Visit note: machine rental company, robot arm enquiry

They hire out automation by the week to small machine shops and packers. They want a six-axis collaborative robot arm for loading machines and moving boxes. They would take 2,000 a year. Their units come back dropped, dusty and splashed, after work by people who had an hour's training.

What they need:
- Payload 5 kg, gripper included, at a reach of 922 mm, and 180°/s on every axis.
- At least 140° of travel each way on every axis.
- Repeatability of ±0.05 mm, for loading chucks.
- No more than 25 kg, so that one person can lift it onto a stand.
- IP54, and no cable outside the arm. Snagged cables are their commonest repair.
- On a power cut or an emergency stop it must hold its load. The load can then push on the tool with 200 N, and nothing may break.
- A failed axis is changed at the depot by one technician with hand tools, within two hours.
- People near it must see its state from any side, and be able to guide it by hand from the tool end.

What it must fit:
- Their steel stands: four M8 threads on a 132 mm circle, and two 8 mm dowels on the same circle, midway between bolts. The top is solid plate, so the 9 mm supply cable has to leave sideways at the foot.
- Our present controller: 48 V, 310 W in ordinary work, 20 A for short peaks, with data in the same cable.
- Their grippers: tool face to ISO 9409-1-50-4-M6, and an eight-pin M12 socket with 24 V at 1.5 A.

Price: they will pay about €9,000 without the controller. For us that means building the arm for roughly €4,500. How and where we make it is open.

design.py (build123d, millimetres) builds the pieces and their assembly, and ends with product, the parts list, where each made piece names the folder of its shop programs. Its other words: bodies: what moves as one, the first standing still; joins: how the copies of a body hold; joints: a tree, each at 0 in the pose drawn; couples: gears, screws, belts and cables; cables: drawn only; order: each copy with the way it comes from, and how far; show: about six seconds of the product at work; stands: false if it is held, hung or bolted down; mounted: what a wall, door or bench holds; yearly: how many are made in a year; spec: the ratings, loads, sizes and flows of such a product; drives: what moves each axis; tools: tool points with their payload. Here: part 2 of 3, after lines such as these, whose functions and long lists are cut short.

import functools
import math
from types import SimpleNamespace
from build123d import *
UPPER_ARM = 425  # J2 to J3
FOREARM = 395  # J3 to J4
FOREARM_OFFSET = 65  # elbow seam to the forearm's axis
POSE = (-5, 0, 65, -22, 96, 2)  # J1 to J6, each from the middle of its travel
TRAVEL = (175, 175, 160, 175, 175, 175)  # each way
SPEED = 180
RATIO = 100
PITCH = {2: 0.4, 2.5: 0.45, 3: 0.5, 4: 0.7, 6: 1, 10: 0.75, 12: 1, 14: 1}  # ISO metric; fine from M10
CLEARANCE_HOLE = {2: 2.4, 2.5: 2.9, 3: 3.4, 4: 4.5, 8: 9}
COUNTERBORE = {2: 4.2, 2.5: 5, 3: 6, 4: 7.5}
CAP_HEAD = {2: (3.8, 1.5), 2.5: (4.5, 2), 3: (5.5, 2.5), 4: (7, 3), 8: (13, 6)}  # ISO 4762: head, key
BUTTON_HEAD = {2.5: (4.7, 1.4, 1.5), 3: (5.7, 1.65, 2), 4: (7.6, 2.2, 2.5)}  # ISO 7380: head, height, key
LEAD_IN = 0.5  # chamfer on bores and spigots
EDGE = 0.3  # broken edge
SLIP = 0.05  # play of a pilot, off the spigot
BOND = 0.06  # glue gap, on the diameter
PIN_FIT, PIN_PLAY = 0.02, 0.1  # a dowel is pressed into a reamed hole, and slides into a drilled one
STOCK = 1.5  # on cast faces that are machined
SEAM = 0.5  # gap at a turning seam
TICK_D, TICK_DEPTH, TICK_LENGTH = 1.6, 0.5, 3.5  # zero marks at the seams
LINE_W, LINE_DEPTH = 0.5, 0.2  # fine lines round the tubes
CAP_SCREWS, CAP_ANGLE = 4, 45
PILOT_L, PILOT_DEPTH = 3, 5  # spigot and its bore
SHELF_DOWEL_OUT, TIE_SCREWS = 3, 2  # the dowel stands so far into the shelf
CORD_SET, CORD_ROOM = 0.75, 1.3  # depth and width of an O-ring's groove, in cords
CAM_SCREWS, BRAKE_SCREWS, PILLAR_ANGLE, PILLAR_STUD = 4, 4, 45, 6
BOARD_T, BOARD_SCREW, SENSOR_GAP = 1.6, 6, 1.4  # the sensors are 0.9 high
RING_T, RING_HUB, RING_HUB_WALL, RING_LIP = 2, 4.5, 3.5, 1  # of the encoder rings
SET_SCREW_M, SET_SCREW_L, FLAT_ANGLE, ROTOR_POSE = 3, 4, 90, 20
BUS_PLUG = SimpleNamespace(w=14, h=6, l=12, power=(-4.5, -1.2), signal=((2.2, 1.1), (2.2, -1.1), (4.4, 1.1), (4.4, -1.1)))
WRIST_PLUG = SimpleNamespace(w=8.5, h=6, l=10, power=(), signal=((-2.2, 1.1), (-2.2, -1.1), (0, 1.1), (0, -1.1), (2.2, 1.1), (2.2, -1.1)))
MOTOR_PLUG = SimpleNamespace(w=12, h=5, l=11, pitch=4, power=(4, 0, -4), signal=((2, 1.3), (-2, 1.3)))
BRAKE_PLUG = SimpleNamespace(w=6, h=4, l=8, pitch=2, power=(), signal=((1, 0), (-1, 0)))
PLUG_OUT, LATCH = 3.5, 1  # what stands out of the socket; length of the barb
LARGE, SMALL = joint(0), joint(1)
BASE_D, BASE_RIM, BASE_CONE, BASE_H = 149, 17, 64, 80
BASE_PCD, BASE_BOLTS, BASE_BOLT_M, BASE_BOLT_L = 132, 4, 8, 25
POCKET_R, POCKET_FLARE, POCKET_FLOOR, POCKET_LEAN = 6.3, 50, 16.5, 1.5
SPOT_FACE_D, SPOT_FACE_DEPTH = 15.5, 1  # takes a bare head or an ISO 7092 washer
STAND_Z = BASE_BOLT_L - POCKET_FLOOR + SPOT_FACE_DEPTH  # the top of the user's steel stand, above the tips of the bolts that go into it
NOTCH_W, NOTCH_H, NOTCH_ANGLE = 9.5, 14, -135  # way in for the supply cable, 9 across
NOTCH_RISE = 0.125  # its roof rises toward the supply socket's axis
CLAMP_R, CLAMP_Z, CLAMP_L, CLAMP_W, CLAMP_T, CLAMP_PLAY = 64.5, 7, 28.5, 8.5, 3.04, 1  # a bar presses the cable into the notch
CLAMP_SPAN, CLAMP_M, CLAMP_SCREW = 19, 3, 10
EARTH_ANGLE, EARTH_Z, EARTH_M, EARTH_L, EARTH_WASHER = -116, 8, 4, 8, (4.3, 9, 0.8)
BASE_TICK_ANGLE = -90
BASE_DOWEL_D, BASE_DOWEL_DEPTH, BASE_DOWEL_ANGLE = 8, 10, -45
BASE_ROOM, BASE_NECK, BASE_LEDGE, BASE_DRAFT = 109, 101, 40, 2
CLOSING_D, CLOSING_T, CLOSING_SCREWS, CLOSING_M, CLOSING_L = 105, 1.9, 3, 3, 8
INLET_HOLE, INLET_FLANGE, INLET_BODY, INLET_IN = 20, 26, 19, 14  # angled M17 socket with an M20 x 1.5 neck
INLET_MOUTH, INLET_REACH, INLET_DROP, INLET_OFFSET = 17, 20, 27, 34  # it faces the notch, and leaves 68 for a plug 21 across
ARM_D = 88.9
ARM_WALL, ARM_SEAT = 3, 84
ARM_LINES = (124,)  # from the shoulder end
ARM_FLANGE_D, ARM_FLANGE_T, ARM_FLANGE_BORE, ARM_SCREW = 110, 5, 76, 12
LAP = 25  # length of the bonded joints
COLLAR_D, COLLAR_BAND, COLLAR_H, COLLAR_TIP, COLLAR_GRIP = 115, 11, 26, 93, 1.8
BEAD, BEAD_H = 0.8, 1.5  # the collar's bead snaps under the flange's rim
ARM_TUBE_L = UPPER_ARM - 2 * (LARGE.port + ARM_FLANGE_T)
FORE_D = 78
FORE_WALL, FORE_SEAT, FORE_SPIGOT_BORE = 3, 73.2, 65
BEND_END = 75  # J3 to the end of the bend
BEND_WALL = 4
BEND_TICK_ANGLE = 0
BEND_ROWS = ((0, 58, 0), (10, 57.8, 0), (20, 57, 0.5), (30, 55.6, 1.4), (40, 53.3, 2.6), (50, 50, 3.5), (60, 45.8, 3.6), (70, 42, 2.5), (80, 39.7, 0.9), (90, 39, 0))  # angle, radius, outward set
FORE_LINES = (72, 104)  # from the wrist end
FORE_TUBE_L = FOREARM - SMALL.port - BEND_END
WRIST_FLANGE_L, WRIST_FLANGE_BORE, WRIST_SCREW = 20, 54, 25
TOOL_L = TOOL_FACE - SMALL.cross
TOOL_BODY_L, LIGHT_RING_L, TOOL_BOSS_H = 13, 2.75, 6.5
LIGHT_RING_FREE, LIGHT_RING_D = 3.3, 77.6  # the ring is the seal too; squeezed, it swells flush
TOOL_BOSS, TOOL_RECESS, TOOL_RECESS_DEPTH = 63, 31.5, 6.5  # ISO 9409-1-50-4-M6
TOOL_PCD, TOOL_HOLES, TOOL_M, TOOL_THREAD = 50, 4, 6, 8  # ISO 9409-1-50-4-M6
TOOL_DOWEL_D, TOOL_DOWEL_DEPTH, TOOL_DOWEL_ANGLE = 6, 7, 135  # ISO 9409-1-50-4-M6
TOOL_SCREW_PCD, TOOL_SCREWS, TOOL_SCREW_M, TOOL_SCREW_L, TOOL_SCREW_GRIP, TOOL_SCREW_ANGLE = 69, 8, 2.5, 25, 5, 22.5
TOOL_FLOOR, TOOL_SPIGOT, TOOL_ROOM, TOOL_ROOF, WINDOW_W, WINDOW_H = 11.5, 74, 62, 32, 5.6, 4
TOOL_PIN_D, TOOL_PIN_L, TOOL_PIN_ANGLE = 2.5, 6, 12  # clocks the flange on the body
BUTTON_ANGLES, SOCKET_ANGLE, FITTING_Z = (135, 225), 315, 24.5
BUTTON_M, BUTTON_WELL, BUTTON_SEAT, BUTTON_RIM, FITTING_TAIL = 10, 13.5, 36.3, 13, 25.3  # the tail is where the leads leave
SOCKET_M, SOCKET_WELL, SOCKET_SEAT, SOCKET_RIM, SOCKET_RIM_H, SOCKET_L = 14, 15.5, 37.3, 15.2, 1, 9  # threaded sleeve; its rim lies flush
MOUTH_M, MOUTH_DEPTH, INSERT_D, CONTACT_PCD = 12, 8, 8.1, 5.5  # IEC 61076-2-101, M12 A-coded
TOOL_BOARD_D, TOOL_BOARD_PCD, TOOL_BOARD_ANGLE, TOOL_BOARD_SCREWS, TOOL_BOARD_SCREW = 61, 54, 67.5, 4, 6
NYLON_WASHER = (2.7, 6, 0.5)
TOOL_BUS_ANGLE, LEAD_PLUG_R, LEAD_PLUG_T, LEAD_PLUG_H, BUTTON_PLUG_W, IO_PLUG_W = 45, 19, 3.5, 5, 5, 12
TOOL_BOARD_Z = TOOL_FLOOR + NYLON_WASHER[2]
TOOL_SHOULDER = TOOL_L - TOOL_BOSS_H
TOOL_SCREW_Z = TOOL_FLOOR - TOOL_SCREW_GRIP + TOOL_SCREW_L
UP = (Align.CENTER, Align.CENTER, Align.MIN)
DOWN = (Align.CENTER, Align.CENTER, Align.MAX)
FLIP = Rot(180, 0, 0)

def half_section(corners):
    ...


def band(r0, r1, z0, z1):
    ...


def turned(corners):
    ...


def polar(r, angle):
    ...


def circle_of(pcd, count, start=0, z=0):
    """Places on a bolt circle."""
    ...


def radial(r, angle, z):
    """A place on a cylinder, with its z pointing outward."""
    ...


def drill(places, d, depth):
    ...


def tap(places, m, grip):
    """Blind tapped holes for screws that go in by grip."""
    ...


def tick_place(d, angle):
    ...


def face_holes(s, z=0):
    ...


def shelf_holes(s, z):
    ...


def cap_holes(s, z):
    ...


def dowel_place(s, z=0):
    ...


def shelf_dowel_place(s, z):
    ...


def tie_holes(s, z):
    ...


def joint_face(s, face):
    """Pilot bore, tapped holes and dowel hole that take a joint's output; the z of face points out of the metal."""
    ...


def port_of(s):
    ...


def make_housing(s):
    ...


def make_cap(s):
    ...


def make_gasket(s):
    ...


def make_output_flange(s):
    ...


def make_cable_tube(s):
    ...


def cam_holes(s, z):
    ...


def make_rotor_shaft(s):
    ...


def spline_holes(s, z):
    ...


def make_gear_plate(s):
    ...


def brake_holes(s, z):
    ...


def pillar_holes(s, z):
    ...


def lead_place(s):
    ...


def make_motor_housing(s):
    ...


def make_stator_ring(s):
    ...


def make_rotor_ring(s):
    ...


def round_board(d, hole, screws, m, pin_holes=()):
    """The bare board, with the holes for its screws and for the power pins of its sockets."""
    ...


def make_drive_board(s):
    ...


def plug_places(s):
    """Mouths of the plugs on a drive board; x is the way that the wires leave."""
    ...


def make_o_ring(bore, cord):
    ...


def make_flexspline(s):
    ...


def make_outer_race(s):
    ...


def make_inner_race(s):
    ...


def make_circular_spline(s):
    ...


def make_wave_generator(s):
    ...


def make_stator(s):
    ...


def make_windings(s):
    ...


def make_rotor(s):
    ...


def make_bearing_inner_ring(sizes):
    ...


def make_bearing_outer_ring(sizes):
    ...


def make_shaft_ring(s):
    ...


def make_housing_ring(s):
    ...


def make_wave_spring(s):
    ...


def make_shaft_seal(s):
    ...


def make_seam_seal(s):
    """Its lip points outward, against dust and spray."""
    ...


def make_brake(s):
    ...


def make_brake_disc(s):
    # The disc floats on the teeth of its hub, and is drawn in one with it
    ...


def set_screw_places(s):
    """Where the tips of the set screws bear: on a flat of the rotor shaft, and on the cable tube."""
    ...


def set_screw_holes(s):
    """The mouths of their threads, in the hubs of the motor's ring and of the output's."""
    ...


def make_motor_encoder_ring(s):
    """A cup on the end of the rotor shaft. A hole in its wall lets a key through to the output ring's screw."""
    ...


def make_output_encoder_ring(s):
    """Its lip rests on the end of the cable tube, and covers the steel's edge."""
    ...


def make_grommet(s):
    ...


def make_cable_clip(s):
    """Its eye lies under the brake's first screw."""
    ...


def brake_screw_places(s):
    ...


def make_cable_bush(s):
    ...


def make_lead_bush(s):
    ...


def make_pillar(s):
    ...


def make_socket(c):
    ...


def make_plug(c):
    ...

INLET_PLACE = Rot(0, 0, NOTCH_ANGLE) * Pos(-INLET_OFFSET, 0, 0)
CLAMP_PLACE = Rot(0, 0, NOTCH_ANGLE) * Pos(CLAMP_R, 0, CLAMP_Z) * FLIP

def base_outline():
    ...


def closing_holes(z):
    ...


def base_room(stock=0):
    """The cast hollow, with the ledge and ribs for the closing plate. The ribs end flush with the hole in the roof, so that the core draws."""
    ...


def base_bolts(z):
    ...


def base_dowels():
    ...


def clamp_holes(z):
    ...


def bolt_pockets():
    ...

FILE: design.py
def make_base():
    room, pockets = base_room(), bolt_pockets()
    with BuildPart() as base:
        revolve(half_section([(0, 0), *base_outline(), (0, BASE_H)]), Axis.Z)
        add(room, mode=Mode.SUBTRACT)
        add(pockets, mode=Mode.SUBTRACT)
        drill(base_bolts(BASE_CONE), SPOT_FACE_D, BASE_CONE - POCKET_FLOOR + SPOT_FACE_DEPTH)
        drill(base_bolts(POCKET_FLOOR), CLEARANCE_HOLE[BASE_BOLT_M], POCKET_FLOOR)
        drill([p * FLIP for p in base_dowels()], BASE_DOWEL_D, BASE_DOWEL_DEPTH)
        with BuildSketch(Plane(radial(BASE_D / 2, NOTCH_ANGLE, 0))):
            SlotOverall(2 * NOTCH_H, NOTCH_W)
        extrude(amount=25, dir=(*polar(-1, NOTCH_ANGLE), NOTCH_RISE), mode=Mode.SUBTRACT)
        with BuildSketch(Plane(CLAMP_PLACE)):
            SlotOverall(CLAMP_L + CLAMP_PLAY, CLAMP_W + CLAMP_PLAY, rotation=90)
        extrude(amount=CLAMP_Z, mode=Mode.SUBTRACT)
        tap([CLAMP_PLACE * p for p in clamp_holes(0)], CLAMP_M, CLAMP_SCREW - CLAMP_T)
        tap([radial(BASE_D / 2, EARTH_ANGLE, EARTH_Z)], EARTH_M, EARTH_L - EARTH_WASHER[2])
        tap([p * FLIP for p in closing_holes(BASE_LEDGE)], CLOSING_M, CLOSING_L - CLOSING_T)
        joint_face(LARGE, Pos(0, 0, BASE_H))
        drill([Pos(0, 0, BASE_H) * tick_place(LARGE.barrel, BASE_TICK_ANGLE)], TICK_D, TICK_LENGTH)
    return base.part


def make_closing_plate():
    with BuildPart() as plate:
        with BuildSketch():
            Circle(CLOSING_D / 2)
            with Locations(INLET_PLACE):
                Circle(INLET_HOLE / 2 + 0.25, mode=Mode.SUBTRACT)
            with Locations(*closing_holes(0)):
                Circle(CLEARANCE_HOLE[CLOSING_M] / 2, mode=Mode.SUBTRACT)
        extrude(amount=CLOSING_T)
    return plate.part


def make_cable_clamp():
    with BuildPart() as bar:
        with BuildSketch():
            SlotOverall(CLAMP_L, CLAMP_W, rotation=90)
            with Locations(*clamp_holes(0)):
                Circle(CLEARANCE_HOLE[CLAMP_M] / 2, mode=Mode.SUBTRACT)
        extrude(amount=CLAMP_T)
    return bar.part


def make_inlet():
    with BuildPart() as inlet:
        body, low = INLET_BODY / 2, -INLET_DROP - INLET_BODY / 2
        revolve(half_section([(0, low), (body, low, 0.8), (body, -3), (INLET_FLANGE / 2, -3), (INLET_FLANGE / 2, 0),
                              (INLET_HOLE / 2, 0), (INLET_HOLE / 2, 9), (7, 9), (7, INLET_IN), (0, INLET_IN)]), Axis.Z)
        mouth = radial(INLET_REACH, 0, -INLET_DROP)
        with Locations(mouth):
            Cylinder(INLET_MOUTH / 2, INLET_REACH, align=DOWN)
        drill([mouth], INLET_MOUTH - 3, 9)
        with Locations(*[mouth * p for p in circle_of(9, 7, 0, -9)]):
            Cylinder(0.8, 7, align=UP)  # contacts
    return inlet.part


def make_inlet_nut():
    with BuildPart() as nut:
        with BuildSketch():
            RegularPolygon(12, 6, major_radius=False)
            Circle(INLET_HOLE / 2, mode=Mode.SUBTRACT)
        extrude(amount=4)
    return nut.part


# ================================================================ upper arm and forearm
def bonded_tube_section(d, wall, seat, length):
    bore = d / 2 - wall
    return [(seat / 2, 0, LEAD_IN), (d / 2, 0, EDGE), (d / 2, length, EDGE), (seat / 2, length, LEAD_IN), (seat / 2, length - LAP - 1), (bore, length - LAP - 1), (bore, LAP + 1), (seat / 2, LAP + 1)]


def lined_tube(d, wall, seat, length, lines):
    with BuildPart() as tube:
        revolve(half_section(bonded_tube_section(d, wall, seat, length)), Axis.Z)
        for z in lines:
            revolve(band(d / 2 - LINE_DEPTH, d, z, z + LINE_W), Axis.Z, mode=Mode.SUBTRACT)
    return tube.part


def make_arm_tube():
    return lined_tube(ARM_D, ARM_WALL, ARM_SEAT, ARM_TUBE_L, ARM_LINES)


def arm_flange_section():
    bore, pilot, spigot, rim = ARM_FLANGE_BORE / 2, (LARGE.pilot - SLIP) / 2, ARM_SEAT / 2 - BOND, ARM_FLANGE_D / 2
    return [(bore, -PILOT_L, 1), (pilot, -PILOT_L, LEAD_IN), (pilot, 0), (rim - BEAD, 0), (rim - BEAD, BEAD_H), (rim, BEAD_H), (rim, ARM_FLANGE_T, 1), (spigot, ARM_FLANGE_T),
            (spigot, ARM_FLANGE_T + LAP, 1), (bore, ARM_FLANGE_T + LAP, 1)]


def make_arm_flange():
    with BuildPart() as flange:
        revolve(half_section(arm_flange_section()), Axis.Z)
        drill(face_holes(LARGE, ARM_FLANGE_T), CLEARANCE_HOLE[LARGE.m], ARM_FLANGE_T)
        drill([dowel_place(LARGE, ARM_FLANGE_T)], LARGE.m + PIN_PLAY, ARM_FLANGE_T)
    return flange.part


def collar_inside():
    """From the lip that grips the tube to the band that grips the flange."""
    lip, band, bead = (ARM_D - COLLAR_GRIP) / 2, ARM_FLANGE_D / 2, ARM_FLANGE_D / 2 - BEAD + 0.1
    return [(lip, COLLAR_H), (lip, COLLAR_H - 1.5), (band - 0.1, COLLAR_BAND - 1), (band, BEAD_H), (bead, BEAD_H - 0.1), (bead, 0.6), (band, 0)]


def make_collar():
    return turned([*collar_inside(), (COLLAR_D / 2, 0), (COLLAR_D / 2 - 0.2, COLLAR_BAND), (COLLAR_TIP / 2, COLLAR_H)])


def bend_station(angle, outward=0):
    """A plane across the elbow bend. Its origin lies in the seam, and the forearm runs along x."""
    sin, cos = math.sin(math.radians(angle)), math.cos(math.radians(angle))
    return Plane((BEND_END * (1 - cos) - outward * cos, 0, -FOREARM_OFFSET * sin - outward * sin), x_dir=(-cos, 0, -sin), z_dir=(sin, 0, -cos))


def bend_loft(wall):
    with BuildPart() as bend:
        for angle, r, outward in BEND_ROWS:
            with BuildSketch(bend_station(angle, outward)):
                Circle(r - wall - (FORE_D / 2 - BEND_WALL - FORE_SPIGOT_BORE / 2) * (angle / 90) ** 4 * bool(wall))
        loft()
    return bend.part


def bend_room(past=20):
    """The cored hollow, which runs past both ends."""
    inside = bend_loft(BEND_WALL)
    with BuildPart() as room:
        add(inside)
        split(bisect_by=Plane.XY.offset(-LARGE.port_plate), keep=Keep.BOTTOM)
        with Locations((0, 0, past)):
            Cylinder(LARGE.pilot / 2 - STOCK, past + LARGE.port_plate + 1, align=DOWN)
        extrude(room.faces().filter_by(Plane.YZ).sort_by(Axis.X)[-1], LAP + past, dir=(1, 0, 0))
    return room.part


def make_elbow_bend():
    skin, room = bend_loft(0), bend_room()
    with BuildPart() as bend:
        add(skin)
        with Locations(Location(bend_station(90))):
            Cylinder(FORE_SEAT / 2 - BOND, LAP, align=UP)
        chamfer(bend.faces().filter_by(Plane.YZ).sort_by(Axis.X)[-1].edges(), 1)
        add(room, mode=Mode.SUBTRACT)
        joint_face(LARGE, Pos())
        drill([tick_place(LARGE.barrel, BEND_TICK_ANGLE)], TICK_D, TICK_LENGTH)
    return bend.part


def make_forearm_tube():
    return lined_tube(FORE_D, FORE_WALL, FORE_SEAT, FORE_TUBE_L, FORE_LINES)


def wrist_flange_section():
    pilot, spigot = (SMALL.pilot - SLIP) / 2, FORE_SEAT / 2 - BOND
    return [(pilot - 3, -PILOT_L, LEAD_IN), (pilot, -PILOT_L, LEAD_IN), (pilot, 0), (spigot, 0, EDGE), (spigot, WRIST_FLANGE_L, 1), (WRIST_FLANGE_BORE / 2, WRIST_FLANGE_L, LEAD_IN),
            (WRIST_FLANGE_BORE / 2, 6), (pilot - 3, 6, LEAD_IN)]


def make_wrist_flange():
    with BuildPart() as flange:
        revolve(half_section(wrist_flange_section()), Axis.Z)
        drill(face_holes(SMALL, WRIST_FLANGE_L), CLEARANCE_HOLE[SMALL.m], WRIST_FLANGE_L)
        drill([dowel_place(SMALL) * FLIP], SMALL.m + PIN_PLAY, SMALL.dowel_length - SMALL.dowel_in + 1)
    return flange.part


# ================================================================ tool end
TOOL_BACK = Rot(0, 0, TOOL_SCREW_ANGLE) * FLIP  # the face that J6 carries


def tool_screws(z):
    return circle_of(TOOL_SCREW_PCD, TOOL_SCREWS, TOOL_SCREW_ANGLE, z)


def tool_board_holes(z):
    return circle_of(TOOL_BOARD_PCD, TOOL_BOARD_SCREWS, TOOL_BOARD_ANGLE, z)


def tool_pin_place(z):
    return Pos(*polar(TOOL_SCREW_PCD / 2, TOOL_PIN_ANGLE), z)


def tool_body_section():
    return [(SMALL.pilot / 2, 0, LEAD_IN), (SMALL.barrel / 2, 0, EDGE), (SMALL.barrel / 2, TOOL_BODY_L), (TOOL_SPIGOT / 2, TOOL_BODY_L, EDGE), (TOOL_SPIGOT / 2, TOOL_FLOOR), (SMALL.pilot / 2, TOOL_FLOOR, LEAD_IN)]


def make_tool_body():
    with BuildPart() as body:
        revolve(half_section(tool_body_section()), Axis.Z)
        joint_face(SMALL, TOOL_BACK)
        tap(tool_screws(TOOL_FLOOR), TOOL_SCREW_M, TOOL_SCREW_GRIP)
        tap(tool_board_holes(TOOL_FLOOR), TOOL_SCREW_M, TOOL_BOARD_SCREW - BOARD_T - NYLON_WASHER[2])
        drill([tool_pin_place(TOOL_FLOOR)], TOOL_PIN_D - PIN_FIT, TOOL_PIN_L / 2 + 1)
        drill([Pos(0, 0, TICK_LENGTH) * tick_place(SMALL.barrel, TOOL_DOWEL_ANGLE)], TICK_D, TICK_LENGTH)
    return body.part


def make_light_ring():
    bore, outside = TOOL_SPIGOT / 2, LIGHT_RING_D / 2
    return turned([(bore, 0), (outside, 0), (outside, LIGHT_RING_FREE), (bore, LIGHT_RING_FREE)])


def tool_flange_section():
    spigot, outside, boss, z_ring = (TOOL_SPIGOT - SLIP) / 2, SMALL.barrel / 2, (TOOL_BOSS - 0.02) / 2, TOOL_BODY_L + LIGHT_RING_L
    return [(0, TOOL_ROOF), (TOOL_ROOM / 2, TOOL_ROOF), (TOOL_ROOM / 2, TOOL_FLOOR, EDGE), (spigot, TOOL_FLOOR, LEAD_IN), (spigot, z_ring), (outside, z_ring), (outside, TOOL_SHOULDER, LEAD_IN),
            (boss, TOOL_SHOULDER), (boss, TOOL_L, LEAD_IN), (TOOL_RECESS / 2, TOOL_L, LEAD_IN), (TOOL_RECESS / 2, TOOL_L - TOOL_RECESS_DEPTH), (0, TOOL_L - TOOL_RECESS_DEPTH)]


def button_places(r):
    return [radial(r, angle, FITTING_Z) for angle in BUTTON_ANGLES]


def socket_place(r):
    return radial(r, SOCKET_ANGLE, FITTING_Z)


def make_tool_flange():
    with BuildPart() as flange:
        revolve(half_section(tool_flange_section()), Axis.Z)
        tap(circle_of(TOOL_PCD, TOOL_HOLES, 0, TOOL_L), TOOL_M, TOOL_THREAD - 1)
        drill([Pos(*polar(TOOL_PCD / 2, TOOL_DOWEL_ANGLE), TOOL_L)], TOOL_DOWEL_D, TOOL_DOWEL_DEPTH)
        drill(tool_screws(TOOL_SHOULDER), COUNTERBORE[TOOL_SCREW_M], TOOL_SHOULDER - TOOL_SCREW_Z)
        drill(tool_screws(TOOL_SHOULDER), CLEARANCE_HOLE[TOOL_SCREW_M], TOOL_L)
        with Locations((0, 0, TOOL_FLOOR)):  # windows let the lamps shine into the light ring
            with PolarLocations((TOOL_ROOM + TOOL_SPIGOT) / 4, TOOL_SCREWS):
                Box(10, WINDOW_W, WINDOW_H, align=UP, mode=Mode.SUBTRACT)
        drill([tool_pin_place(TOOL_FLOOR) * FLIP], TOOL_PIN_D + PIN_PLAY, TOOL_PIN_L / 2 + 1)
        drill(button_places(SMALL.barrel / 2), BUTTON_WELL, SMALL.barrel / 2 - BUTTON_SEAT)
        drill(button_places(BUTTON_SEAT), BUTTON_M, 8)
        drill([socket_place(SMALL.barrel / 2)], SOCKET_WELL, SMALL.barrel / 2 - SOCKET_SEAT)
        drill([socket_place(SOCKET_SEAT)], SOCKET_M, SOCKET_L)
    return flange.part


def make_tool_board():
    return round_board(TOOL_BOARD_D, SMALL.board_hole, tool_board_holes(0), TOOL_SCREW_M)


def make_button():
    rim, barrel, tail = BUTTON_RIM / 2, BUTTON_M / 2, FITTING_TAIL - BUTTON_SEAT
    with BuildPart() as button:
        revolve(half_section([(0, tail), (3.5, tail), (3.5, -8), (barrel, -8), (barrel, 0), (rim, 0), (rim, 2, LEAD_IN), (4.1, 2), (4.1, 0.2), (0, 0.2)]), Axis.Z)
        drill([Pos(0, 0, 0.9)], 9.2, 0.7)  # keeps the cap's rim
    return button.part


def make_button_cap():
    return turned([(0, 0.2), (4.5, 0.2), (4.5, 0.85), (4, 0.85), (4, 2, EDGE), (0, 2)])


def make_tool_socket():
    sleeve, rim, mouth, insert = SOCKET_M / 2, SOCKET_RIM / 2, MOUTH_M / 2, INSERT_D / 2
    tail, floor, face = FITTING_TAIL - SOCKET_SEAT, SOCKET_RIM_H - MOUTH_DEPTH, SOCKET_RIM_H
    with BuildPart() as socket:
        revolve(half_section([(0, tail), (insert, tail), (insert, -SOCKET_L), (sleeve, -SOCKET_L, LEAD_IN), (sleeve, 0), (rim, 0), (rim, face, EDGE), (mouth, face),
                              (mouth, floor), (insert, floor), (insert, face, EDGE), (0, face)]), Axis.Z)
        drill([*circle_of(CONTACT_PCD, 7, 0, face), Pos(0, 0, face)], 0.9, 6)
    return socket.part


def make_lead_socket(width):
    with BuildPart() as socket:
        Box(LEAD_PLUG_T, width, LEAD_PLUG_H - 1.5, align=UP)
        with Locations((0, 0, 1)):
            Box(LEAD_PLUG_T - 1, width - 1, LEAD_PLUG_H, align=UP, mode=Mode.SUBTRACT)
        with Locations((-LEAD_PLUG_T / 2, 0, 2)):
            Box(2, 2 * LATCH + 0.1, LATCH + 0.1, mode=Mode.SUBTRACT)
    return socket.part


def make_lead_plug(width):
    with BuildPart() as plug:
        with Locations((0, 0, 1)):
            Box(LEAD_PLUG_T - 1.1, width - 1.1, LEAD_PLUG_H - 1, align=UP)
        with Locations((0, 0, LEAD_PLUG_H)):
            Box(LEAD_PLUG_T, width, 1.5, align=DOWN)
        with Locations((0.6 - LEAD_PLUG_T / 2, 0, 2)):
            Box(1, 2 * LATCH, LATCH)
    return plug.part


def tool_plug_places():
    """Plugs on the tool board: the bus, and one under each button and the tool socket."""
    leads = [Rot(0, 0, angle) * Pos(LEAD_PLUG_R, 0, BOARD_T) for angle in (*BUTTON_ANGLES, SOCKET_ANGLE)]
    return dict(bus=Rot(0, 0, TOOL_BUS_ANGLE + 180) * Pos(-SMALL.centre_plug, 0, BOARD_T), buttons=leads[:2], io=leads[2])


# ================================================================ standard parts
def key_socket(z, key, depth):
    with BuildSketch(Plane.XY.offset(z - depth)) as socket:
        RegularPolygon(key / 2, 6, major_radius=False)
    return socket.sketch


@functools.cache
def make_cap_screw(m, length):
    head, key = CAP_HEAD[m]
    socket = key_socket(m, key, 0.55 * m)
    with BuildPart() as screw:
        revolve(half_section([(0, -length), (m / 2, -length, 0.12 * m), (m / 2, 0), (head / 2, 0), (head / 2, m, 0.1 * m), (0, m)]), Axis.Z)
        extrude(socket, m, mode=Mode.SUBTRACT)
    return screw.part


@functools.cache
def make_button_screw(m, length):
    head, height, key = BUTTON_HEAD[m]
    socket = key_socket(height, key, 0.6 * height)
    with BuildPart() as screw:
        revolve(half_section([(0, -length), (m / 2, -length, 0.12 * m), (m / 2, 0), (head / 2, 0), (head / 2, 0.15 * height), (0.45 * head, 0.45 * height), (0.25 * head, height), (0, height)]), Axis.Z)
        extrude(socket, m, mode=Mode.SUBTRACT)
    return screw.part


def make_set_screw(m, length):
    socket = key_socket(0, m / 2, 0.5 * m)
    with BuildPart() as screw:
        revolve(half_section([(0, -length), (m / 2, -length, 0.12 * m), (m / 2, 0), (0, 0)]), Axis.Z)
        extrude(socket, m, mode=Mode.SUBTRACT)
    return screw.part


def make_dowel(d, length):
    return turned([(0, 0), (d / 2, 0, EDGE), (d / 2, length, EDGE), (0, length)])


def make_washer(bore, outside, t):
    return turned([(bore / 2, 0), (outside / 2, 0), (outside / 2, t), (bore / 2, t)])


# ================================================================ where the joints stand
# HOUSING[k] is the frame of a joint's housing, OUTPUT[k] that of the face which its output carries.
BASE = Pos(0, 0, STAND_Z) * Rot(0, 0, -POSE[0])
HOUSING, OUTPUT = {}, {}
OUTPUT[1], HOUSING[1] = BASE * Pos(0, 0, BASE_H), Pos(0, 0, STAND_Z + BASE_H) * Rot(0, 0, 180)
OUTPUT[2] = HOUSING[1] * port_of(LARGE)
HOUSING[2] = OUTPUT[2] * Rot(0, 0, -POSE[1])
HOUSING[3], OUTPUT[3] = HOUSING[2] * Pos(UPPER_ARM, 0, 0) * Rot(0, 0, 180), HOUSING[2] * Pos(UPPER_ARM, 0, 0) * Rot(0, 0, -POSE[2])
HOUSING[4] = OUTPUT[3] * Pos(FOREARM, 0, SMALL.cross - FOREARM_OFFSET) * Rot(0, 180, 0)
OUTPUT[4] = HOUSING[4] * Rot(0, 0, POSE[3])
HOUSING[5] = OUTPUT[4] * port_of(SMALL).inverse()
OUTPUT[5] = HOUSING[5] * Rot(0, 0, -POSE[4])
HOUSING[6] = OUTPUT[5] * port_of(SMALL).inverse()
TOOL = HOUSING[6] * FLIP * Rot(0, 0, POSE[5])
OUTPUT[6] = TOOL * TOOL_BACK
ROTOR = {k: HOUSING[k] * Rot(0, 0, ROTOR_POSE) for k in HOUSING}
ARM_ENDS = [HOUSING[2] * port_of(LARGE), HOUSING[3] * port_of(LARGE)]
WRIST_END = HOUSING[4] * port_of(SMALL)
TOOL_BOARD = TOOL * Pos(0, 0, TOOL_BOARD_Z)
CLOSING = BASE * Pos(0, 0, BASE_LEDGE - CLOSING_T)
INLET_FRAME = CLOSING * INLET_PLACE
CLAMP = BASE * CLAMP_PLACE
EARTH = BASE * radial(BASE_D / 2, EARTH_ANGLE, EARTH_Z)
SIZE = {k: LARGE if k <= 3 else SMALL for k in HOUSING}


def fitted(s, frames, piece, places=(Pos(),)):
    """Copies of a piece in the three joints of one size."""
    return [frames[k] * place * piece for k in frames if SIZE[k] is s for place in places]


def on_boards(piece, which, joints=HOUSING):
    return [HOUSING[k] * Pos(0, 0, SIZE[k].z_board) * plug_places(SIZE[k])[which] * piece for k in joints]


def level(*heights):
    return [Pos(0, 0, z) for z in heights]


if __name__ == "__main__":
    L, S = LARGE, SMALL
    assembly = Compound(children=[
        BASE * make_base(),  # Base-1
        *[BASE * p * make_cap_screw(BASE_BOLT_M, BASE_BOLT_L) for p in base_bolts(POCKET_FLOOR - SPOT_FACE_DEPTH)],  # Base bolt
        CLAMP * make_cable_clamp(),  # Cable clamp-1

        *[CLAMP * p * make_cap_screw(CLAMP_M, CLAMP_SCREW) for p in clamp_holes(CLAMP_T)],  # Cable clamp screw
        EARTH * make_washer(*EARTH_WASHER),  # Earth washer-1
        EARTH * Pos(0, 0, EARTH_WASHER[2]) * make_cap_screw(EARTH_M, EARTH_L),  # Earth screw-1
        CLOSING * make_closing_plate(),  # Closing plate-1
        *[CLOSING * p * FLIP * make_button_screw(CLOSING_M, CLOSING_L) for p in closing_holes(0)],  # Closing screw
        INLET_FRAME * make_inlet(),  # Supply socket-1
        INLET_FRAME * Pos(0, 0, CLOSING_T) * make_inlet_nut(),  # Supply socket nut-1
        *fitted(L, HOUSING, make_housing(L)),  # Large housing
        *fitted(L, HOUSING, make_gasket(L), level(L.length)),  # Large gasket
        *fitted(L, HOUSING, make_cap(L), level(L.z_cap)),  # Large cap
        *fitted(L, HOUSING, make_button_screw(L.m_small, L.cap_screw), cap_holes(L, L.z_cap + L.cap_seat)),  # Large cap screw
        *fitted(L, OUTPUT, make_dowel(L.m, L.dowel_length), [dowel_place(L, -L.dowel_in)]),  # Large dowel
        *fitted(L, OUTPUT, make_output_flange(L)),  # Large output flange
        *fitted(L, HOUSING, make_seam_seal(L), level(SEAM)),  # Large seam seal
        *fitted(L, OUTPUT, make_cable_tube(L)),  # Large cable tube
        *fitted(L, OUTPUT, make_cable_bush(L)),  # Large cable bush
        *fitted(L, ROTOR, make_output_encoder_ring(L)),  # Large output encoder ring
        *fitted(L, OUTPUT, make_flexspline(L)),  # Large flexspline
        *fitted(L, OUTPUT, make_o_ring(L.brim_ring, L.cord), level(L.flange_t + CORD_SET * L.cord / 2)),  # Large brim seal
        *fitted(L, OUTPUT, make_outer_race(L)),  # Large crossed roller outer ring
        *fitted(L, OUTPUT, make_cap_screw(L.m, L.face_screw), face_holes(L, L.z_ring)),  # Large output screw
        *fitted(L, HOUSING, make_inner_race(L)),  # Large crossed roller inner ring
        *fitted(L, HOUSING, make_circular_spline(L)),  # Large circular spline
        *fitted(L, HOUSING, make_o_ring(L.spline_ring, L.cord), level(L.z_spline - CORD_SET * L.cord / 2)),  # Large spline seal
        *fitted(L, ROTOR, make_wave_generator(L)),  # Large wave generator
        *fitted(L, ROTOR, make_cap_screw(L.cam_m, L.cam_screw), [p * FLIP for p in cam_holes(L, L.z_cam + L.cam_m)]),  # Large wave generator screw
        *fitted(L, ROTOR, make_rotor_shaft(L)),  # Large rotor shaft
        *fitted(L, HOUSING, make_bearing_inner_ring(L.bearing), level(L.z_front)),  # Large bearing inner ring
        *fitted(L, HOUSING, make_bearing_outer_ring(L.bearing), level(L.z_front)),  # Large bearing outer ring
        *fitted(L, HOUSING, make_bearing_inner_ring(L.rear_bearing), level(L.z_rear)),  # Large rear bearing inner ring
        *fitted(L, HOUSING, make_bearing_outer_ring(L.rear_bearing), level(L.z_rear)),  # Large rear bearing outer ring
        *fitted(L, HOUSING, make_shaft_ring(L), level(L.z_lip)),  # Large shaft retaining ring
        *fitted(L, HOUSING, make_housing_ring(L), level(L.z_rear - L.groove_w)),  # Large housing retaining ring
        *fitted(L, HOUSING, make_bearing_inner_ring(L.tube_bearing), level(L.z_tube_bearing)),  # Large tube bearing inner ring
        *fitted(L, HOUSING, make_bearing_outer_ring(L.tube_bearing), level(L.z_tube_bearing)),  # Large tube bearing outer ring
        *fitted(L, HOUSING, make_wave_spring(L), level(L.z_spring)),  # Large wave spring
        *fitted(L, HOUSING, make_gear_plate(L)),  # Large gear plate
        *fitted(L, HOUSING, make_shaft_seal(L), level(L.z_spline + LEAD_IN)),  # Large shaft seal
        *fitted(L, HOUSING, make_cap_screw(L.m, L.spline_screw), spline_holes(L, L.z_floor - L.m)),  # Large spline screw
        *fitted(L, HOUSING, make_dowel(L.shelf_dowel, L.shelf_dowel_length), [shelf_dowel_place(L, L.z_shelf + SHELF_DOWEL_OUT - L.shelf_dowel_length)]),  # Large drive dowel
        *fitted(L, HOUSING, make_motor_housing(L)),  # Large motor housing
        *fitted(L, HOUSING, make_cap_screw(L.tie_m, L.tie_screw), tie_holes(L, L.z_shelf - L.tie_counterbore)),  # Large tie screw
        *fitted(L, HOUSING, make_lead_bush(L), [lead_place(L)]),  # Large lead bush
        *fitted(L, HOUSING, make_stator(L)),  # Large stator
        *fitted(L, HOUSING, make_windings(L)),  # Large stator windings
        *fitted(L, HOUSING, make_stator_ring(L)),  # Large stator clamp ring
        *fitted(L, HOUSING, make_rotor(L)),  # Large rotor
        *fitted(L, HOUSING, make_rotor_ring(L)),  # Large rotor clamp ring
        *fitted(L, HOUSING, make_cap_screw(L.m, L.shelf_screw), shelf_holes(L, L.z_shelf + L.shelf_t)),  # Large drive screw
        *fitted(L, HOUSING, make_brake(L)),  # Large brake
        *fitted(L, ROTOR, make_brake_disc(L)),  # Large brake disc
        *fitted(L, HOUSING, make_cap_screw(L.m_small, L.brake_screw), brake_screw_places(L)),  # Large brake screw
        *fitted(L, HOUSING, make_cable_clip(L), brake_holes(L, L.z_pillar)[:1]),  # Large cable clip
        *fitted(L, ROTOR, make_motor_encoder_ring(L)),  # Large motor encoder ring
        *fitted(L, ROTOR, make_set_screw(SET_SCREW_M, SET_SCREW_L), [p * Pos(0, 0, SET_SCREW_L) for p in set_screw_places(L)]),  # Large encoder screw
        *fitted(L, HOUSING, make_pillar(L), pillar_holes(L, L.z_pillar)),  # Large pillar
        *fitted(L, HOUSING, make_drive_board(L), level(L.z_board)),  # Large drive board
        *fitted(L, HOUSING, make_grommet(L), level(L.z_board)),  # Large grommet
        *fitted(L, HOUSING, make_cap_screw(L.m_small, BOARD_SCREW), pillar_holes(L, L.z_board + BOARD_T)),  # Large board screw
        *fitted(S, HOUSING, make_housing(S)),  # Small housing
        *fitted(S, HOUSING, make_gasket(S), level(S.length)),  # Small gasket
        *fitted(S, HOUSING, make_cap(S), level(S.z_cap)),  # Small cap
        *fitted(S, HOUSING, make_button_screw(S.m_small, S.cap_screw), cap_holes(S, S.z_cap + S.cap_seat)),  # Small cap screw
        *fitted(S, OUTPUT, make_dowel(S.m, S.dowel_length), [dowel_place(S, -S.dowel_in)]),  # Small dowel
        *fitted(S, OUTPUT, make_output_flange(S)),  # Small output flange
        *fitted(S, HOUSING, make_seam_seal(S), level(SEAM)),  # Small seam seal
        *fitted(S, OUTPUT, make_cable_tube(S)),  # Small cable tube
        *fitted(S, OUTPUT, make_cable_bush(S)),  # Small cable bush
        *fitted(S, ROTOR, make_output_encoder_ring(S)),  # Small output encoder ring
        *fitted(S, OUTPUT, make_flexspline(S)),  # Small flexspline
        *fitted(S, OUTPUT, make_o_ring(S.brim_ring, S.cord), level(S.flange_t + CORD_SET * S.cord / 2)),  # Small brim seal
        *fitted(S, OUTPUT, make_outer_race(S)),  # Small crossed roller outer ring
        *fitted(S, OUTPUT, make_cap_screw(S.m, S.face_screw), face_holes(S, S.z_ring)),  # Small output screw
        *fitted(S, HOUSING, make_inner_race(S)),  # Small crossed roller inner ring
        *fitted(S, HOUSING, make_circular_spline(S)),  # Small circular spline
        *fitted(S, HOUSING, make_o_ring(S.spline_ring, S.cord), level(S.z_spline - CORD_SET * S.cord / 2)),  # Small spline seal
        *fitted(S, ROTOR, make_wave_generator(S)),  # Small wave generator
        *fitted(S, ROTOR, make_cap_screw(S.cam_m, S.cam_screw), [p * FLIP for p in cam_holes(S, S.z_cam + S.cam_m)]),  # Small wave generator screw
        *fitted(S, ROTOR, make_rotor_shaft(S)),  # Small rotor shaft
        *fitted(S, HOUSING, make_bearing_inner_ring(S.bearing), level(S.z_front)),  # Small bearing inner ring
        *fitted(S, HOUSING, make_bearing_outer_ring(S.bearing), level(S.z_front)),  # Small bearing outer ring
        *fitted(S, HOUSING, make_bearing_inner_ring(S.rear_bearing), level(S.z_rear)),  # Small rear bearing inner ring
        *fitted(S, HOUSING, make_bearing_outer_ring(S.rear_bearing), level(S.z_rear)),  # Small rear bearing outer ring
        *fitted(S, HOUSING, make_shaft_ring(S), level(S.z_lip)),  # Small shaft retaining ring
        *fitted(S, HOUSING, make_housing_ring(S), level(S.z_rear - S.groove_w)),  # Small housing retaining ring
        *fitted(S, HOUSING, make_bearing_inner_ring(S.tube_bearing), level(S.z_tube_bearing)),  # Small tube bearing inner ring
        *fitted(S, HOUSING, make_bearing_outer_ring(S.tube_bearing), level(S.z_tube_bearing)),  # Small tube bearing outer ring
        *fitted(S, HOUSING, make_wave_spring(S), level(S.z_spring)),  # Small wave spring
        *fitted(S, HOUSING, make_gear_plate(S)),  # Small gear plate
        *fitted(S, HOUSING, make_shaft_seal(S), level(S.z_spline + LEAD_IN)),  # Small shaft seal
        *fitted(S, HOUSING, make_cap_screw(S.m, S.spline_screw), spline_holes(S, S.z_floor - S.m)),  # Small spline screw
        *fitted(S, HOUSING, make_dowel(S.shelf_dowel, S.shelf_dowel_length), [shelf_dowel_place(S, S.z_shelf + SHELF_DOWEL_OUT - S.shelf_dowel_length)]),  # Small drive dowel
        *fitted(S, HOUSING, make_motor_housing(S)),  # Small motor housing
        *fitted(S, HOUSING, make_cap_screw(S.tie_m, S.tie_screw), tie_holes(S, S.z_shelf - S.tie_counterbore)),  # Small tie screw
        *fitted(S, HOUSING, make_lead_bush(S), [lead_place(S)]),  # Small lead bush
        *fitted(S, HOUSING, make_stator(S)),  # Small stator
        *fitted(S, HOUSING, make_windings(S)),  # Small stator windings
        *fitted(S, HOUSING, make_stator_ring(S)),  # Small stator clamp ring
        *fitted(S, HOUSING, make_rotor(S)),  # Small rotor
        *fitted(S, HOUSING, make_rotor_ring(S)),  # Small rotor clamp ring
        *fitted(S, HOUSING, make_cap_screw(S.m, S.shelf_screw), shelf_holes(S, S.z_shelf + S.shelf_t)),  # Small drive screw
        *fitted(S, HOUSING, make_brake(S)),  # Small brake
        *fitted(S, ROTOR, make_brake_disc(S)),  # Small brake disc
        *fitted(S, HOUSING, make_cap_screw(S.m_small, S.brake_screw), brake_screw_places(S)),  # Small brake screw
        *fitted(S, HOUSING, make_cable_clip(S), brake_holes(S, S.z_pillar)[:1]),  # Small cable clip
        *fitted(S, ROTOR, make_motor_encoder_ring(S)),  # Small motor encoder ring
        *fitted(S, ROTOR, make_set_screw(SET_SCREW_M, SET_SCREW_L), [p * Pos(0, 0, SET_SCREW_L) for p in set_screw_places(S)]),  # Small encoder screw
        *fitted(S, HOUSING, make_pillar(S), pillar_holes(S, S.z_pillar)),  # Small pillar
        *fitted(S, HOUSING, make_drive_board(S), level(S.z_board)),  # Small drive board
        *fitted(S, HOUSING, make_grommet(S), level(S.z_board)),  # Small grommet
        *fitted(S, HOUSING, make_cap_screw(S.m_small, BOARD_SCREW), pillar_holes(S, S.z_board + BOARD_T)),  # Small board screw
        *on_boards(make_socket(BUS_PLUG), "rim"),  # Bus socket
        *on_boards(make_plug(BUS_PLUG), "rim"),  # Bus plug
        *on_boards(make_socket(BUS_PLUG), "centre", (1, 2, 3)),  # Bus socket
        *on_boards(make_plug(BUS_PLUG), "centre", (1, 2, 3)),  # Bus plug
        *on_boards(make_socket(WRIST_PLUG), "centre", (4, 5, 6)),  # Wrist socket
        *on_boards(make_plug(WRIST_PLUG), "centre", (4, 5, 6)),  # Wrist plug
        *on_boards(make_socket(MOTOR_PLUG), "motor"),  # Motor socket
        *on_boards(make_plug(MOTOR_PLUG), "motor"),  # Motor plug
        *on_boards(make_socket(BRAKE_PLUG), "brake"),  # Brake socket
        *on_boards(make_plug(BRAKE_PLUG), "brake"),  # Brake plug
        *[end * dowel_place(L, -L.dowel_in) * make_dowel(L.m, L.dowel_length) for end in ARM_ENDS],  # Large dowel
        *[end * make_arm_flange() for end in ARM_ENDS],  # Arm flange
        *[end * p * make_cap_screw(L.m, ARM_SCREW) for end in ARM_ENDS for p in face_holes(L, ARM_FLANGE_T)],  # Arm screw
        *[end * make_collar() for end in ARM_ENDS],  # Collar
        ARM_ENDS[0] * Pos(0, 0, ARM_FLANGE_T) * make_arm_tube(),  # Upper arm tube-1
        OUTPUT[3] * make_elbow_bend(),  # Elbow bend-1
        WRIST_END * make_forearm_tube(),  # Forearm tube-1
        WRIST_END * dowel_place(S, -S.dowel_in) * make_dowel(S.m, S.dowel_length),  # Small dowel
        WRIST_END * make_wrist_flange(),  # Wrist flange-1
        *[WRIST_END * p * make_cap_screw(S.m, WRIST_SCREW) for p in face_holes(S, WRIST_FLANGE_L)],  # Wrist screw
        TOOL * make_tool_body(),  # Tool body-1
        TOOL * tool_pin_place(TOOL_FLOOR - TOOL_PIN_L / 2) * make_dowel(TOOL_PIN_D, TOOL_PIN_L),  # Tool dowel-1
        TOOL * Pos(0, 0, TOOL_BODY_L + (LIGHT_RING_L - LIGHT_RING_FREE) / 2) * make_light_ring(),  # Light ring-1
        TOOL * make_tool_flange(),  # Tool flange-1
        *[TOOL * p * make_cap_screw(TOOL_SCREW_M, TOOL_SCREW_L) for p in tool_screws(TOOL_SCREW_Z)],  # Tool flange screw
        *[TOOL * p * make_washer(*NYLON_WASHER) for p in tool_board_holes(TOOL_FLOOR)],  # Tool board washer
        TOOL_BOARD * make_tool_board(),  # Tool board-1
        *[TOOL_BOARD * p * make_cap_screw(TOOL_SCREW_M, TOOL_BOARD_SCREW) for p in tool_board_holes(BOARD_T)],  # Tool board screw
        TOOL_BOARD * make_grommet(S),  # Small grommet
        TOOL_BOARD * tool_plug_places()["bus"] * make_socket(WRIST_PLUG),  # Wrist socket
        TOOL_BOARD * tool_plug_places()["bus"] * make_plug(WRIST_PLUG),  # Wrist plug
        *[TOOL_BOARD * p * make_lead_socket(BUTTON_PLUG_W) for p in tool_plug_places()["buttons"]],  # Button lead socket
        *[TOOL_BOARD * p * make_lead_plug(BUTTON_PLUG_W) for p in tool_plug_places()["buttons"]],  # Button lead plug
        TOOL_BOARD * tool_plug_places()["io"] * make_lead_socket(IO_PLUG_W),  # Tool lead socket-1
        TOOL_BOARD * tool_plug_places()["io"] * make_lead_plug(IO_PLUG_W),  # Tool lead plug-1
        *[TOOL * p * make_button() for p in button_places(BUTTON_SEAT)],  # Button
        *[TOOL * p * make_button_cap() for p in button_places(BUTTON_SEAT)],  # Button cap
        TOOL * socket_place(SOCKET_SEAT) * make_tool_socket(),  # Tool socket-1
    ])


# ================================================================ the product
AXES = ("base", "shoulder", "elbow", "wrist 1", "wrist 2", "wrist 3")
LINKS = ("base", "turret", "upper arm", "forearm", "wrist link 1", "wrist link 2", "tool end")
WHITE = "#ececec paint"


def point(frame, x=0, y=0, z=0):
    return [round(v, 3) for v in (frame * Pos(x, y, z)).position]


def way(frame, x=0, y=0, z=1):
    return [round(v, 6) for v in (frame * Pos(x, y, z)).position - frame.position]


def housing_link(k):
    """J1 and J2 ride on the link that they turn, the others on the link before."""
    return LINKS[k if k <= 2 else k - 1]


def output_link(k):
    return LINKS[k - 1 if k <= 2 else k]


def many(name, count, first=1):
    return [f"{name}-{n}" for n in range(first, first + count)]


def of(k, *names):
    """The copies of these pieces in joint k."""
    s, copies = SIZE[k], []
    counts = {"cap screw": CAP_SCREWS, "output screw": s.face_n, "spline screw": s.face_n, "drive screw": s.shelf_n, "wave generator screw": CAM_SCREWS,
              "brake screw": BRAKE_SCREWS, "pillar": BRAKE_SCREWS, "board screw": BRAKE_SCREWS, "tie screw": TIE_SCREWS, "encoder screw": 2}
    for name in names:
        count = counts.get(name, 1)
        copies += many(f"{s.name} {name}", count, (k - 1) % 3 * count + 1)
    return copies


def connectors(k, half):
    centre = f"Bus {half}-{6 + k}" if SIZE[k] is LARGE else f"Wrist {half}-{k - 3}"
    return [f"Bus {half}-{k}", centre, f"Motor {half}-{k}", f"Brake {half}-{k}"]


def made(name, material, finish):
    return {name: {"folder": name.lower().replace(" ", "_"), "material": material, "finish": finish}}


def bought(name, material, finish, grams, **more):
    return {"bought": name, "material": material, "finish": finish, "grams": grams, **more}


def screw(standard, m, length, finish="blackened steel"):
    return {"bought": f"{standard} M{m:g}x{length:g}", "finish": finish}


def thread(male, m, start, end, pitch=None):
    return {"male": male, "d": m, "pitch": pitch or PITCH[m], "from": start, "to": end}


def tapped(places, m, depth):
    return [thread(False, m, point(p), point(p, z=-depth)) for p in places]


def joint_pieces(s):
    def by_size(large, small):
        return large if s is LARGE else small

    gear = f"strain wave reducer, {by_size('high-torque ', '')}hat type, size {s.gear_size}, {RATIO} to 1, with crossed roller bearing, {by_size(204, 28)} N m peak"
    motor = f"frameless torque motor {s.stator} x {s.stack}, bore {s.rotor_bore}, 48 V, 3000 rpm, {by_size('1.7 N m at 12 A', '0.3 N m at 2.5 A')}, with thermistor"
    brake = f"spring-applied hollow-shaft brake {by_size(1.7, 0.25)} N m, 48 V {by_size(10, 6)} W, {s.brake_od} x {s.brake_l}"
    bearing = by_size("sealed ball bearing 6806-2RS, 30 x 42 x 7", "sealed ball bearing 6802-2RS, 15 x 24 x 5")
    rear_bearing = by_size(bearing, "sealed ball bearing 6704-2RS, 20 x 27 x 4")
    tube_bearing = by_size("shielded ball bearing 6703-ZZ, 17 x 23 x 4", "shielded ball bearing 6700-ZZ, 10 x 15 x 4")
    motor_hub, output_hub = set_screw_holes(s)
    pillar_threads = [thread(True, s.m_small, [0, 0, -0.5], [0, 0, -PILLAR_STUD]), *tapped(level(s.pillar), s.m_small, PILLAR_STUD)]
    n = s.name
    return {
        **made(f"{n} housing", "aluminium A356", WHITE),
        **made(f"{n} cap", "polycarbonate PC", "#d9f5e6 plastic"),  # translucent, over the lamps on the drive board
        **made(f"{n} gasket", "foam", "grey rubber"),  # closed-cell EPDM
        **made(f"{n} output flange", "aluminium 7075-T6", "aluminium"),
        **made(f"{n} cable tube", "stainless steel 304", "stainless steel"),
        **made(f"{n} rotor shaft", "alloy steel 42CrMo4", "steel"),
        **made(f"{n} gear plate", "aluminium 6061-T6", "aluminium"),
        **made(f"{n} motor housing", "aluminium A380", "aluminium"),
        **made(f"{n} stator clamp ring", "aluminium 6061-T6", "aluminium"),
        **made(f"{n} rotor clamp ring", "aluminium 6061-T6", "aluminium"),
        **made(f"{n} drive board", "FR4", "green"),
        f"{n} flexspline": bought(gear, "alloy steel", "bright steel", by_size(150, 50)),
        f"{n} crossed roller outer ring": bought(gear, "bearing steel", "grey steel", by_size(560, 190)),
        f"{n} crossed roller inner ring": bought(gear, "bearing steel", "grey steel", by_size(290, 75)),
        f"{n} circular spline": bought(gear, "ductile iron", "grey steel", by_size(200, 50), threads=tapped(spline_holes(s, s.z_spline), s.m, s.z_spline - s.z_ring)),
        f"{n} wave generator": bought(gear, "bearing steel", "bright steel", by_size(120, 30)),
        f"{n} stator": bought(motor, "laminated silicon steel", "steel", by_size(440, 85)),
        f"{n} stator windings": bought(motor, "copper, potted", "copper", by_size(190, 45)),
        f"{n} rotor": bought(motor, "steel ring with neodymium magnets", "nickel", by_size(210, 32)),
        f"{n} brake": bought(brake, "mild steel S235", "zinc steel", by_size(335, 105), threads=tapped(pillar_holes(s, s.z_pillar), s.m_small, PILLAR_STUD + 1)),
        f"{n} brake disc": bought(brake, "steel hub, disc with linings", "black linings", by_size(40, 12)),
        f"{n} bearing inner ring": bought(bearing, "bearing steel", "ground steel", by_size(11, 3)),
        f"{n} bearing outer ring": bought(bearing, "bearing steel", "ground steel", by_size(15, 4)),
        f"{n} rear bearing inner ring": bought(rear_bearing, "bearing steel", "ground steel", by_size(11, 2.3)),
        f"{n} rear bearing outer ring": bought(rear_bearing, "bearing steel", "ground steel", by_size(15, 3.6)),
        f"{n} tube bearing inner ring": bought(tube_bearing, "bearing steel", "ground steel", by_size(1.7, 0.8)),
        f"{n} tube bearing outer ring": bought(tube_bearing, "bearing steel", "ground steel", by_size(2.4, 1.1)),
        f"{n} shaft retaining ring": bought(f"spiral retaining ring for a {s.rear_bearing[0]} mm shaft", "spring steel", "blackened steel", by_size(1.2, 0.4)),
        f"{n} housing retaining ring": bought(f"spiral retaining ring for a {s.rear_bearing[1]} mm bore", "spring steel", "blackened steel", by_size(1.6, 0.5)),
        f"{n} wave spring": bought(f"wave spring washer for a {s.bearing[1]} mm bearing, free height {2 * s.spring_t:g}", "spring steel", "blackened steel", by_size(0.6, 0.2)),
        f"{n} shaft seal": bought("rotary shaft seal {} x {} x {}, FKM".format(*s.seal), "rubber FKM", "black rubber", by_size(8, 3)),
        f"{n} brim seal": {"bought": f"ORING {s.brim_ring}x{s.cord}", "material": "rubber NBR", "finish": "black rubber"},
        f"{n} spline seal": {"bought": f"ORING {s.spline_ring}x{s.cord}", "material": "rubber NBR", "finish": "black rubber"},
        f"{n} seam seal": bought("thin-section low-friction lip seal {} x {} x {}, NBR faced with PTFE".format(*s.seam_seal), "rubber NBR", "black rubber", by_size(1.8, 1.1)),
        f"{n} cable bush": bought(f"split nylon snap bush for a {s.tube_bore} mm hole", "PA6", "black plastic", by_size(0.4, 0.15)),
        f"{n} grommet": bought(f"split strain-relief grommet with sleeve, for a {s.board_hole} mm hole and a {s.bundle} mm cable", "rubber EPDM", "black rubber", by_size(0.6, 0.3)),
        f"{n} cable clip": bought(f"cushioned cable clip for 3.5 to 4.5 mm, with an M{s.m_small:g} eye", "stainless steel 304", "stainless steel", by_size(0.5, 0.3)),
        f"{n} lead bush": bought(f"silicone cable sleeve {s.lead_hole} x {s.lead_bush}", "silicone", "black rubber", by_size(0.06, 0.03)),
        f"{n} motor encoder ring": bought(f"magnetic encoder ring {s.motor_ring} x {s.motor_ring_bore}, 10 pole pairs, on a hub for a {s.tail} mm shaft", "aluminium with a bonded magnet", "black", by_size(30, 14),
                                          threads=tapped([motor_hub], SET_SCREW_M, (s.brake_hub - s.tail) / 2)),
        f"{n} output encoder ring": bought(f"absolute magnetic encoder disc {s.output_ring}, nonius tracks of 32 and 31 pole pairs, on a hub for a {s.tube} mm shaft", "aluminium with a bonded magnet", "dark grey", by_size(7, 5),
                                           threads=tapped([output_hub], SET_SCREW_M, RING_HUB_WALL)),
        f"{n} pillar": bought(f"brass board pillar M{s.m_small:g}, {s.pillar} high, with a stud of {PILLAR_STUD}", "brass", "brass", by_size(3, 2.4), threads=pillar_threads),
        f"{n} dowel": {"bought": f"ISO2338 {s.m}x{s.dowel_length}"},
        f"{n} drive dowel": {"bought": f"ISO2338 {s.shelf_dowel}x{s.shelf_dowel_length}"},
        f"{n} cap screw": screw("ISO7380", s.m_small, s.cap_screw),
        f"{n} output screw": screw("ISO4762", s.m, s.face_screw),
        f"{n} spline screw": screw("ISO4762", s.m, s.spline_screw),
        f"{n} drive screw": screw("ISO4762", s.m, s.shelf_screw),
        f"{n} tie screw": screw("ISO4762", s.tie_m, s.tie_screw),
        f"{n} encoder screw": screw("ISO4026", SET_SCREW_M, SET_SCREW_L, "stainless steel"),
        f"{n} wave generator screw": screw("ISO4762", s.cam_m, s.cam_screw),
        f"{n} brake screw": screw("ISO4762", s.m_small, s.brake_screw),
        f"{n} board screw": screw("ISO4762", s.m_small, BOARD_SCREW, "zinc steel"),
    }


def connector_pieces(name, rating, colour, grams):
    return {f"{name} {half}": bought(f"keyed latching wire-to-board connector, {rating}", "PA6", f"{colour} plastic", grams) for half in ("socket", "plug")}


BUTTON = "sealed panel push button M10 x 0.75, momentary, 24 V 0.1 A"
INLET = "angled circular panel socket M17, 2 x 20 A + earth + 4 x 3 A, sealed, with its nut"
PIECES = {
    **made("Base", "aluminium A356", WHITE),
    **made("Closing plate", "aluminium 5052-H32", "aluminium"),
    **made("Cable clamp", "aluminium 5052-H32", "aluminium"),
    **joint_pieces(LARGE),
    **joint_pieces(SMALL),
    **made("Arm flange", "aluminium 6061-T6", "aluminium"),
    **made("Upper arm tube", "aluminium 6061-T6", WHITE),
    **made("Collar", "TPU", "#666666 plastic"),
    **made("Elbow bend", "aluminium A356", WHITE),
    **made("Forearm tube", "aluminium 6061-T6", WHITE),
    **made("Wrist flange", "aluminium 6061-T6", "aluminium"),
    **made("Tool body", "aluminium 6061-T6", "aluminium"),
    **made("Light ring", "silicone", "#d9f5e6 plastic"),  # translucent, 50 Shore A
    **made("Tool flange", "aluminium 6061-T6", "aluminium"),
    **made("Tool board", "FR4", "green"),
    **connector_pieces("Bus", "2 x 20 A + 4 x 3 A, side entry", "yellow", 1.5),
    **connector_pieces("Wrist", "6 x 6 A, side entry", "black", 0.6),
    **connector_pieces("Motor", "3 x 25 A + 2 signal pins, side entry", "white", 1.3),
    **connector_pieces("Brake", "2 x 2 A, side entry", "white", 0.2),
    **connector_pieces("Button lead", "2 x 1 A, top entry", "white", 0.1),
    **connector_pieces("Tool lead", "8 x 2 A, top entry", "white", 0.3),
    "Button": bought(BUTTON, "stainless steel 304", "stainless steel", 5, threads=[thread(True, BUTTON_M, [0, 0, 0], [0, 0, -8])]),
    "Button cap": bought(BUTTON, "PA6", "black plastic", 0.2),
    "Tool socket": bought("circular panel socket M12 A, 8 pins, 30 V 2 A, flush, M14 x 1 sleeve", "brass", "black", 6,
                          threads=[thread(True, SOCKET_M, [0, 0, 0], [0, 0, -SOCKET_L]), *tapped(level(SOCKET_RIM_H), MOUTH_M, MOUTH_DEPTH)]),
    "Supply socket": bought(INLET, "brass", "nickel", 45, threads=[thread(True, INLET_HOLE, [0, 0, 0], [0, 0, 9], 1.5)]),
    "Supply socket nut": bought(INLET, "brass", "nickel", 6, threads=[thread(False, INLET_HOLE, [0, 0, 0], [0, 0, 4], 1.5)]),
    "Base bolt": screw("ISO4762", BASE_BOLT_M, BASE_BOLT_L),
    "Cable clamp screw": screw("ISO4762", CLAMP_M, CLAMP_SCREW, "zinc steel"),
    "Earth screw": screw("ISO4762", EARTH_M, EARTH_L, "stainless steel"),
    "Earth washer": {"bought": f"ISO7089 M{EARTH_M}", "finish": "stainless steel"},
    "Closing screw": screw("ISO7380", CLOSING_M, CLOSING_L, "zinc steel"),
    "Arm screw": screw("ISO4762", LARGE.m, ARM_SCREW),
    "Wrist screw": screw("ISO4762", SMALL.m, WRIST_SCREW),
    "Tool flange screw": screw("ISO4762", TOOL_SCREW_M, TOOL_SCREW_L),
    "Tool board screw": screw("ISO4762", TOOL_SCREW_M, TOOL_BOARD_SCREW, "zinc steel"),
    "Tool dowel": {"bought": f"ISO2338 {TOOL_PIN_D}x{TOOL_PIN_L}"},
    "Tool board washer": {"bought": f"NYLON M{TOOL_SCREW_M}"},
}

# ---------------------------------------------------------------- bodies, joins and axes
TOOL_SOCKETS = ["Wrist socket-4", *many("Button lead socket", 2), "Tool lead socket-1"]
TOOL_PLUGS = ["Wrist plug-4", *many("Button lead plug", 2), "Tool lead plug-1"]
BODIES = {
    "base": ["Base-1"],
    "turret": [],
    "upper arm": [*many("Large dowel", 2, 4), *many("Arm flange", 2), *many("Arm screw", 2 * LARGE.face_n), *many("Collar", 2), "Upper arm tube-1"],
    "forearm": ["Elbow bend-1", "Forearm tube-1", "Wrist flange-1", "Small dowel-4", *many("Wrist screw", SMALL.face_n)],
    "wrist link 1": [],
    "wrist link 2": [],
    "tool end": ["Tool body-1", "Tool dowel-1", "Light ring-1", "Tool flange-1", *many("Tool flange screw", TOOL_SCREWS), "Tool board-1", "Small grommet-4", *many("Tool board washer", TOOL_BOARD_SCREWS),
                 *many("Tool board screw", TOOL_BOARD_SCREWS), *TOOL_SOCKETS, *TOOL_PLUGS, *many("Button", 2), *many("Button cap", 2), "Tool socket-1"],
}
CARRIED = {1: "Base-1", 2: "Large housing-1", 3: "Elbow bend-1", 4: "Small housing-2", 5: "Small housing-3", 6: "Tool body-1"}  # what each output is screwed to
# The screws of the polycarbonate caps are locked by a dry nylon patch, since liquid thread-locker would crack the caps
# Every other screw is set in thread-locker, and sealant lies on the faces between links, under the closing plate, and under the heads and fittings of the tool flange
# "glue" is a two-part epoxy on the tubes, which cure in a jig that sets the link's length and twist, and a retaining compound in the drives
JOINS = [
    *[[f"Arm flange-{n}", "Upper arm tube-1", "glue"] for n in (1, 2)],
    *[[f"Collar-{n}", f"Arm flange-{n}", "snap"] for n in (1, 2)],
    ["Large dowel-4", "Large housing-2", "press"], ["Large dowel-5", "Large housing-3", "press"], ["Small dowel-4", "Small housing-1", "press"], ["Tool dowel-1", "Tool body-1", "press"],
    ["Elbow bend-1", "Forearm tube-1", "glue"], ["Wrist flange-1", "Forearm tube-1", "glue"],
    ["Small grommet-4", "Tool board-1", "snap"], *[[socket, "Tool board-1", "solder"] for socket in TOOL_SOCKETS],
]
JOINTS, COUPLES, DRIVES = [], [], []
for k, s in SIZE.items():
    name, rotor = AXES[k - 1], f"{AXES[k - 1]} rotor"
    motor_screw, output_screw = of(k, "encoder screw")
    BODIES[housing_link(k)] += [*connectors(k, "socket"), *connectors(k, "plug"), *of(
        k, "housing", "seam seal", "gasket", "cap", "cap screw", "crossed roller inner ring", "circular spline", "spline seal", "gear plate", "shaft seal", "spline screw", "drive dowel",
        "motor housing", "tie screw", "rear bearing outer ring", "housing retaining ring", "lead bush", "stator", "stator windings", "stator clamp ring", "drive screw",
        "brake", "brake screw", "cable clip", "pillar", "drive board", "grommet", "board screw")]
    BODIES[output_link(k)] += [output_screw, *of(k, "dowel", "output flange", "cable tube", "cable bush", "wave spring", "bearing outer ring", "tube bearing inner ring",
                                                 "output encoder ring", "flexspline", "brim seal", "crossed roller outer ring", "output screw")]
    BODIES[rotor] = [motor_screw, *of(k, "rotor shaft", "wave generator", "wave generator screw", "bearing inner ring", "rear bearing inner ring", "shaft retaining ring",
                                      "tube bearing outer ring", "rotor", "rotor clamp ring", "brake disc", "motor encoder ring")]
    JOINS += [
        [*of(k, "dowel"), CARRIED[k], "press"], [*of(k, "drive dowel", "gear plate"), "press"], [*of(k, "shaft seal", "gear plate"), "press"], [*of(k, "seam seal", "housing"), "press"],
        *[[*of(k, ring, "rotor shaft"), "press"] for ring in ("bearing inner ring", "rear bearing inner ring")], [*of(k, "tube bearing outer ring", "rotor shaft"), "glue"],
        [*of(k, "rotor", "rotor shaft"), "glue"], [*of(k, "rotor clamp ring", "rotor shaft"), "glue"], [*of(k, "stator", "motor housing"), "glue"],
        [*of(k, "stator clamp ring", "motor housing"), "glue"],
        [*of(k, "cable tube", "output flange"), "press"], [*of(k, "cable bush", "output flange"), "snap"], [*of(k, "lead bush", "motor housing"), "press"],
        [*of(k, "grommet", "drive board"), "snap"], *[[socket, *of(k, "drive board"), "solder"] for socket in connectors(k, "socket")],
    ]
    axis = way(HOUSING[k], z=1 if k in (1, 4) else -1)
    JOINTS += [{"name": name, "type": "hinge", "on": LINKS[k - 1], "moves": LINKS[k], "at": point(HOUSING[k]), "axis": axis, "range": [-TRAVEL[k - 1] - POSE[k - 1], TRAVEL[k - 1] - POSE[k - 1]]},
               {"name": rotor, "type": "hinge", "on": housing_link(k), "moves": rotor, "at": point(HOUSING[k], z=s.z_stack), "axis": axis}]
    COUPLES.append({"follows": rotor, "drive": name, "ratio": RATIO if k <= 2 else -RATIO, "between": of(k, "wave generator", "flexspline"), "unit": True})
    DRIVES.append({"joint": name, "by": of(k, "stator", "rotor"), "rated": 119 if s is LARGE else 11, "peak": 150 if s is LARGE else 28, "speed": SPEED, "brake": True})
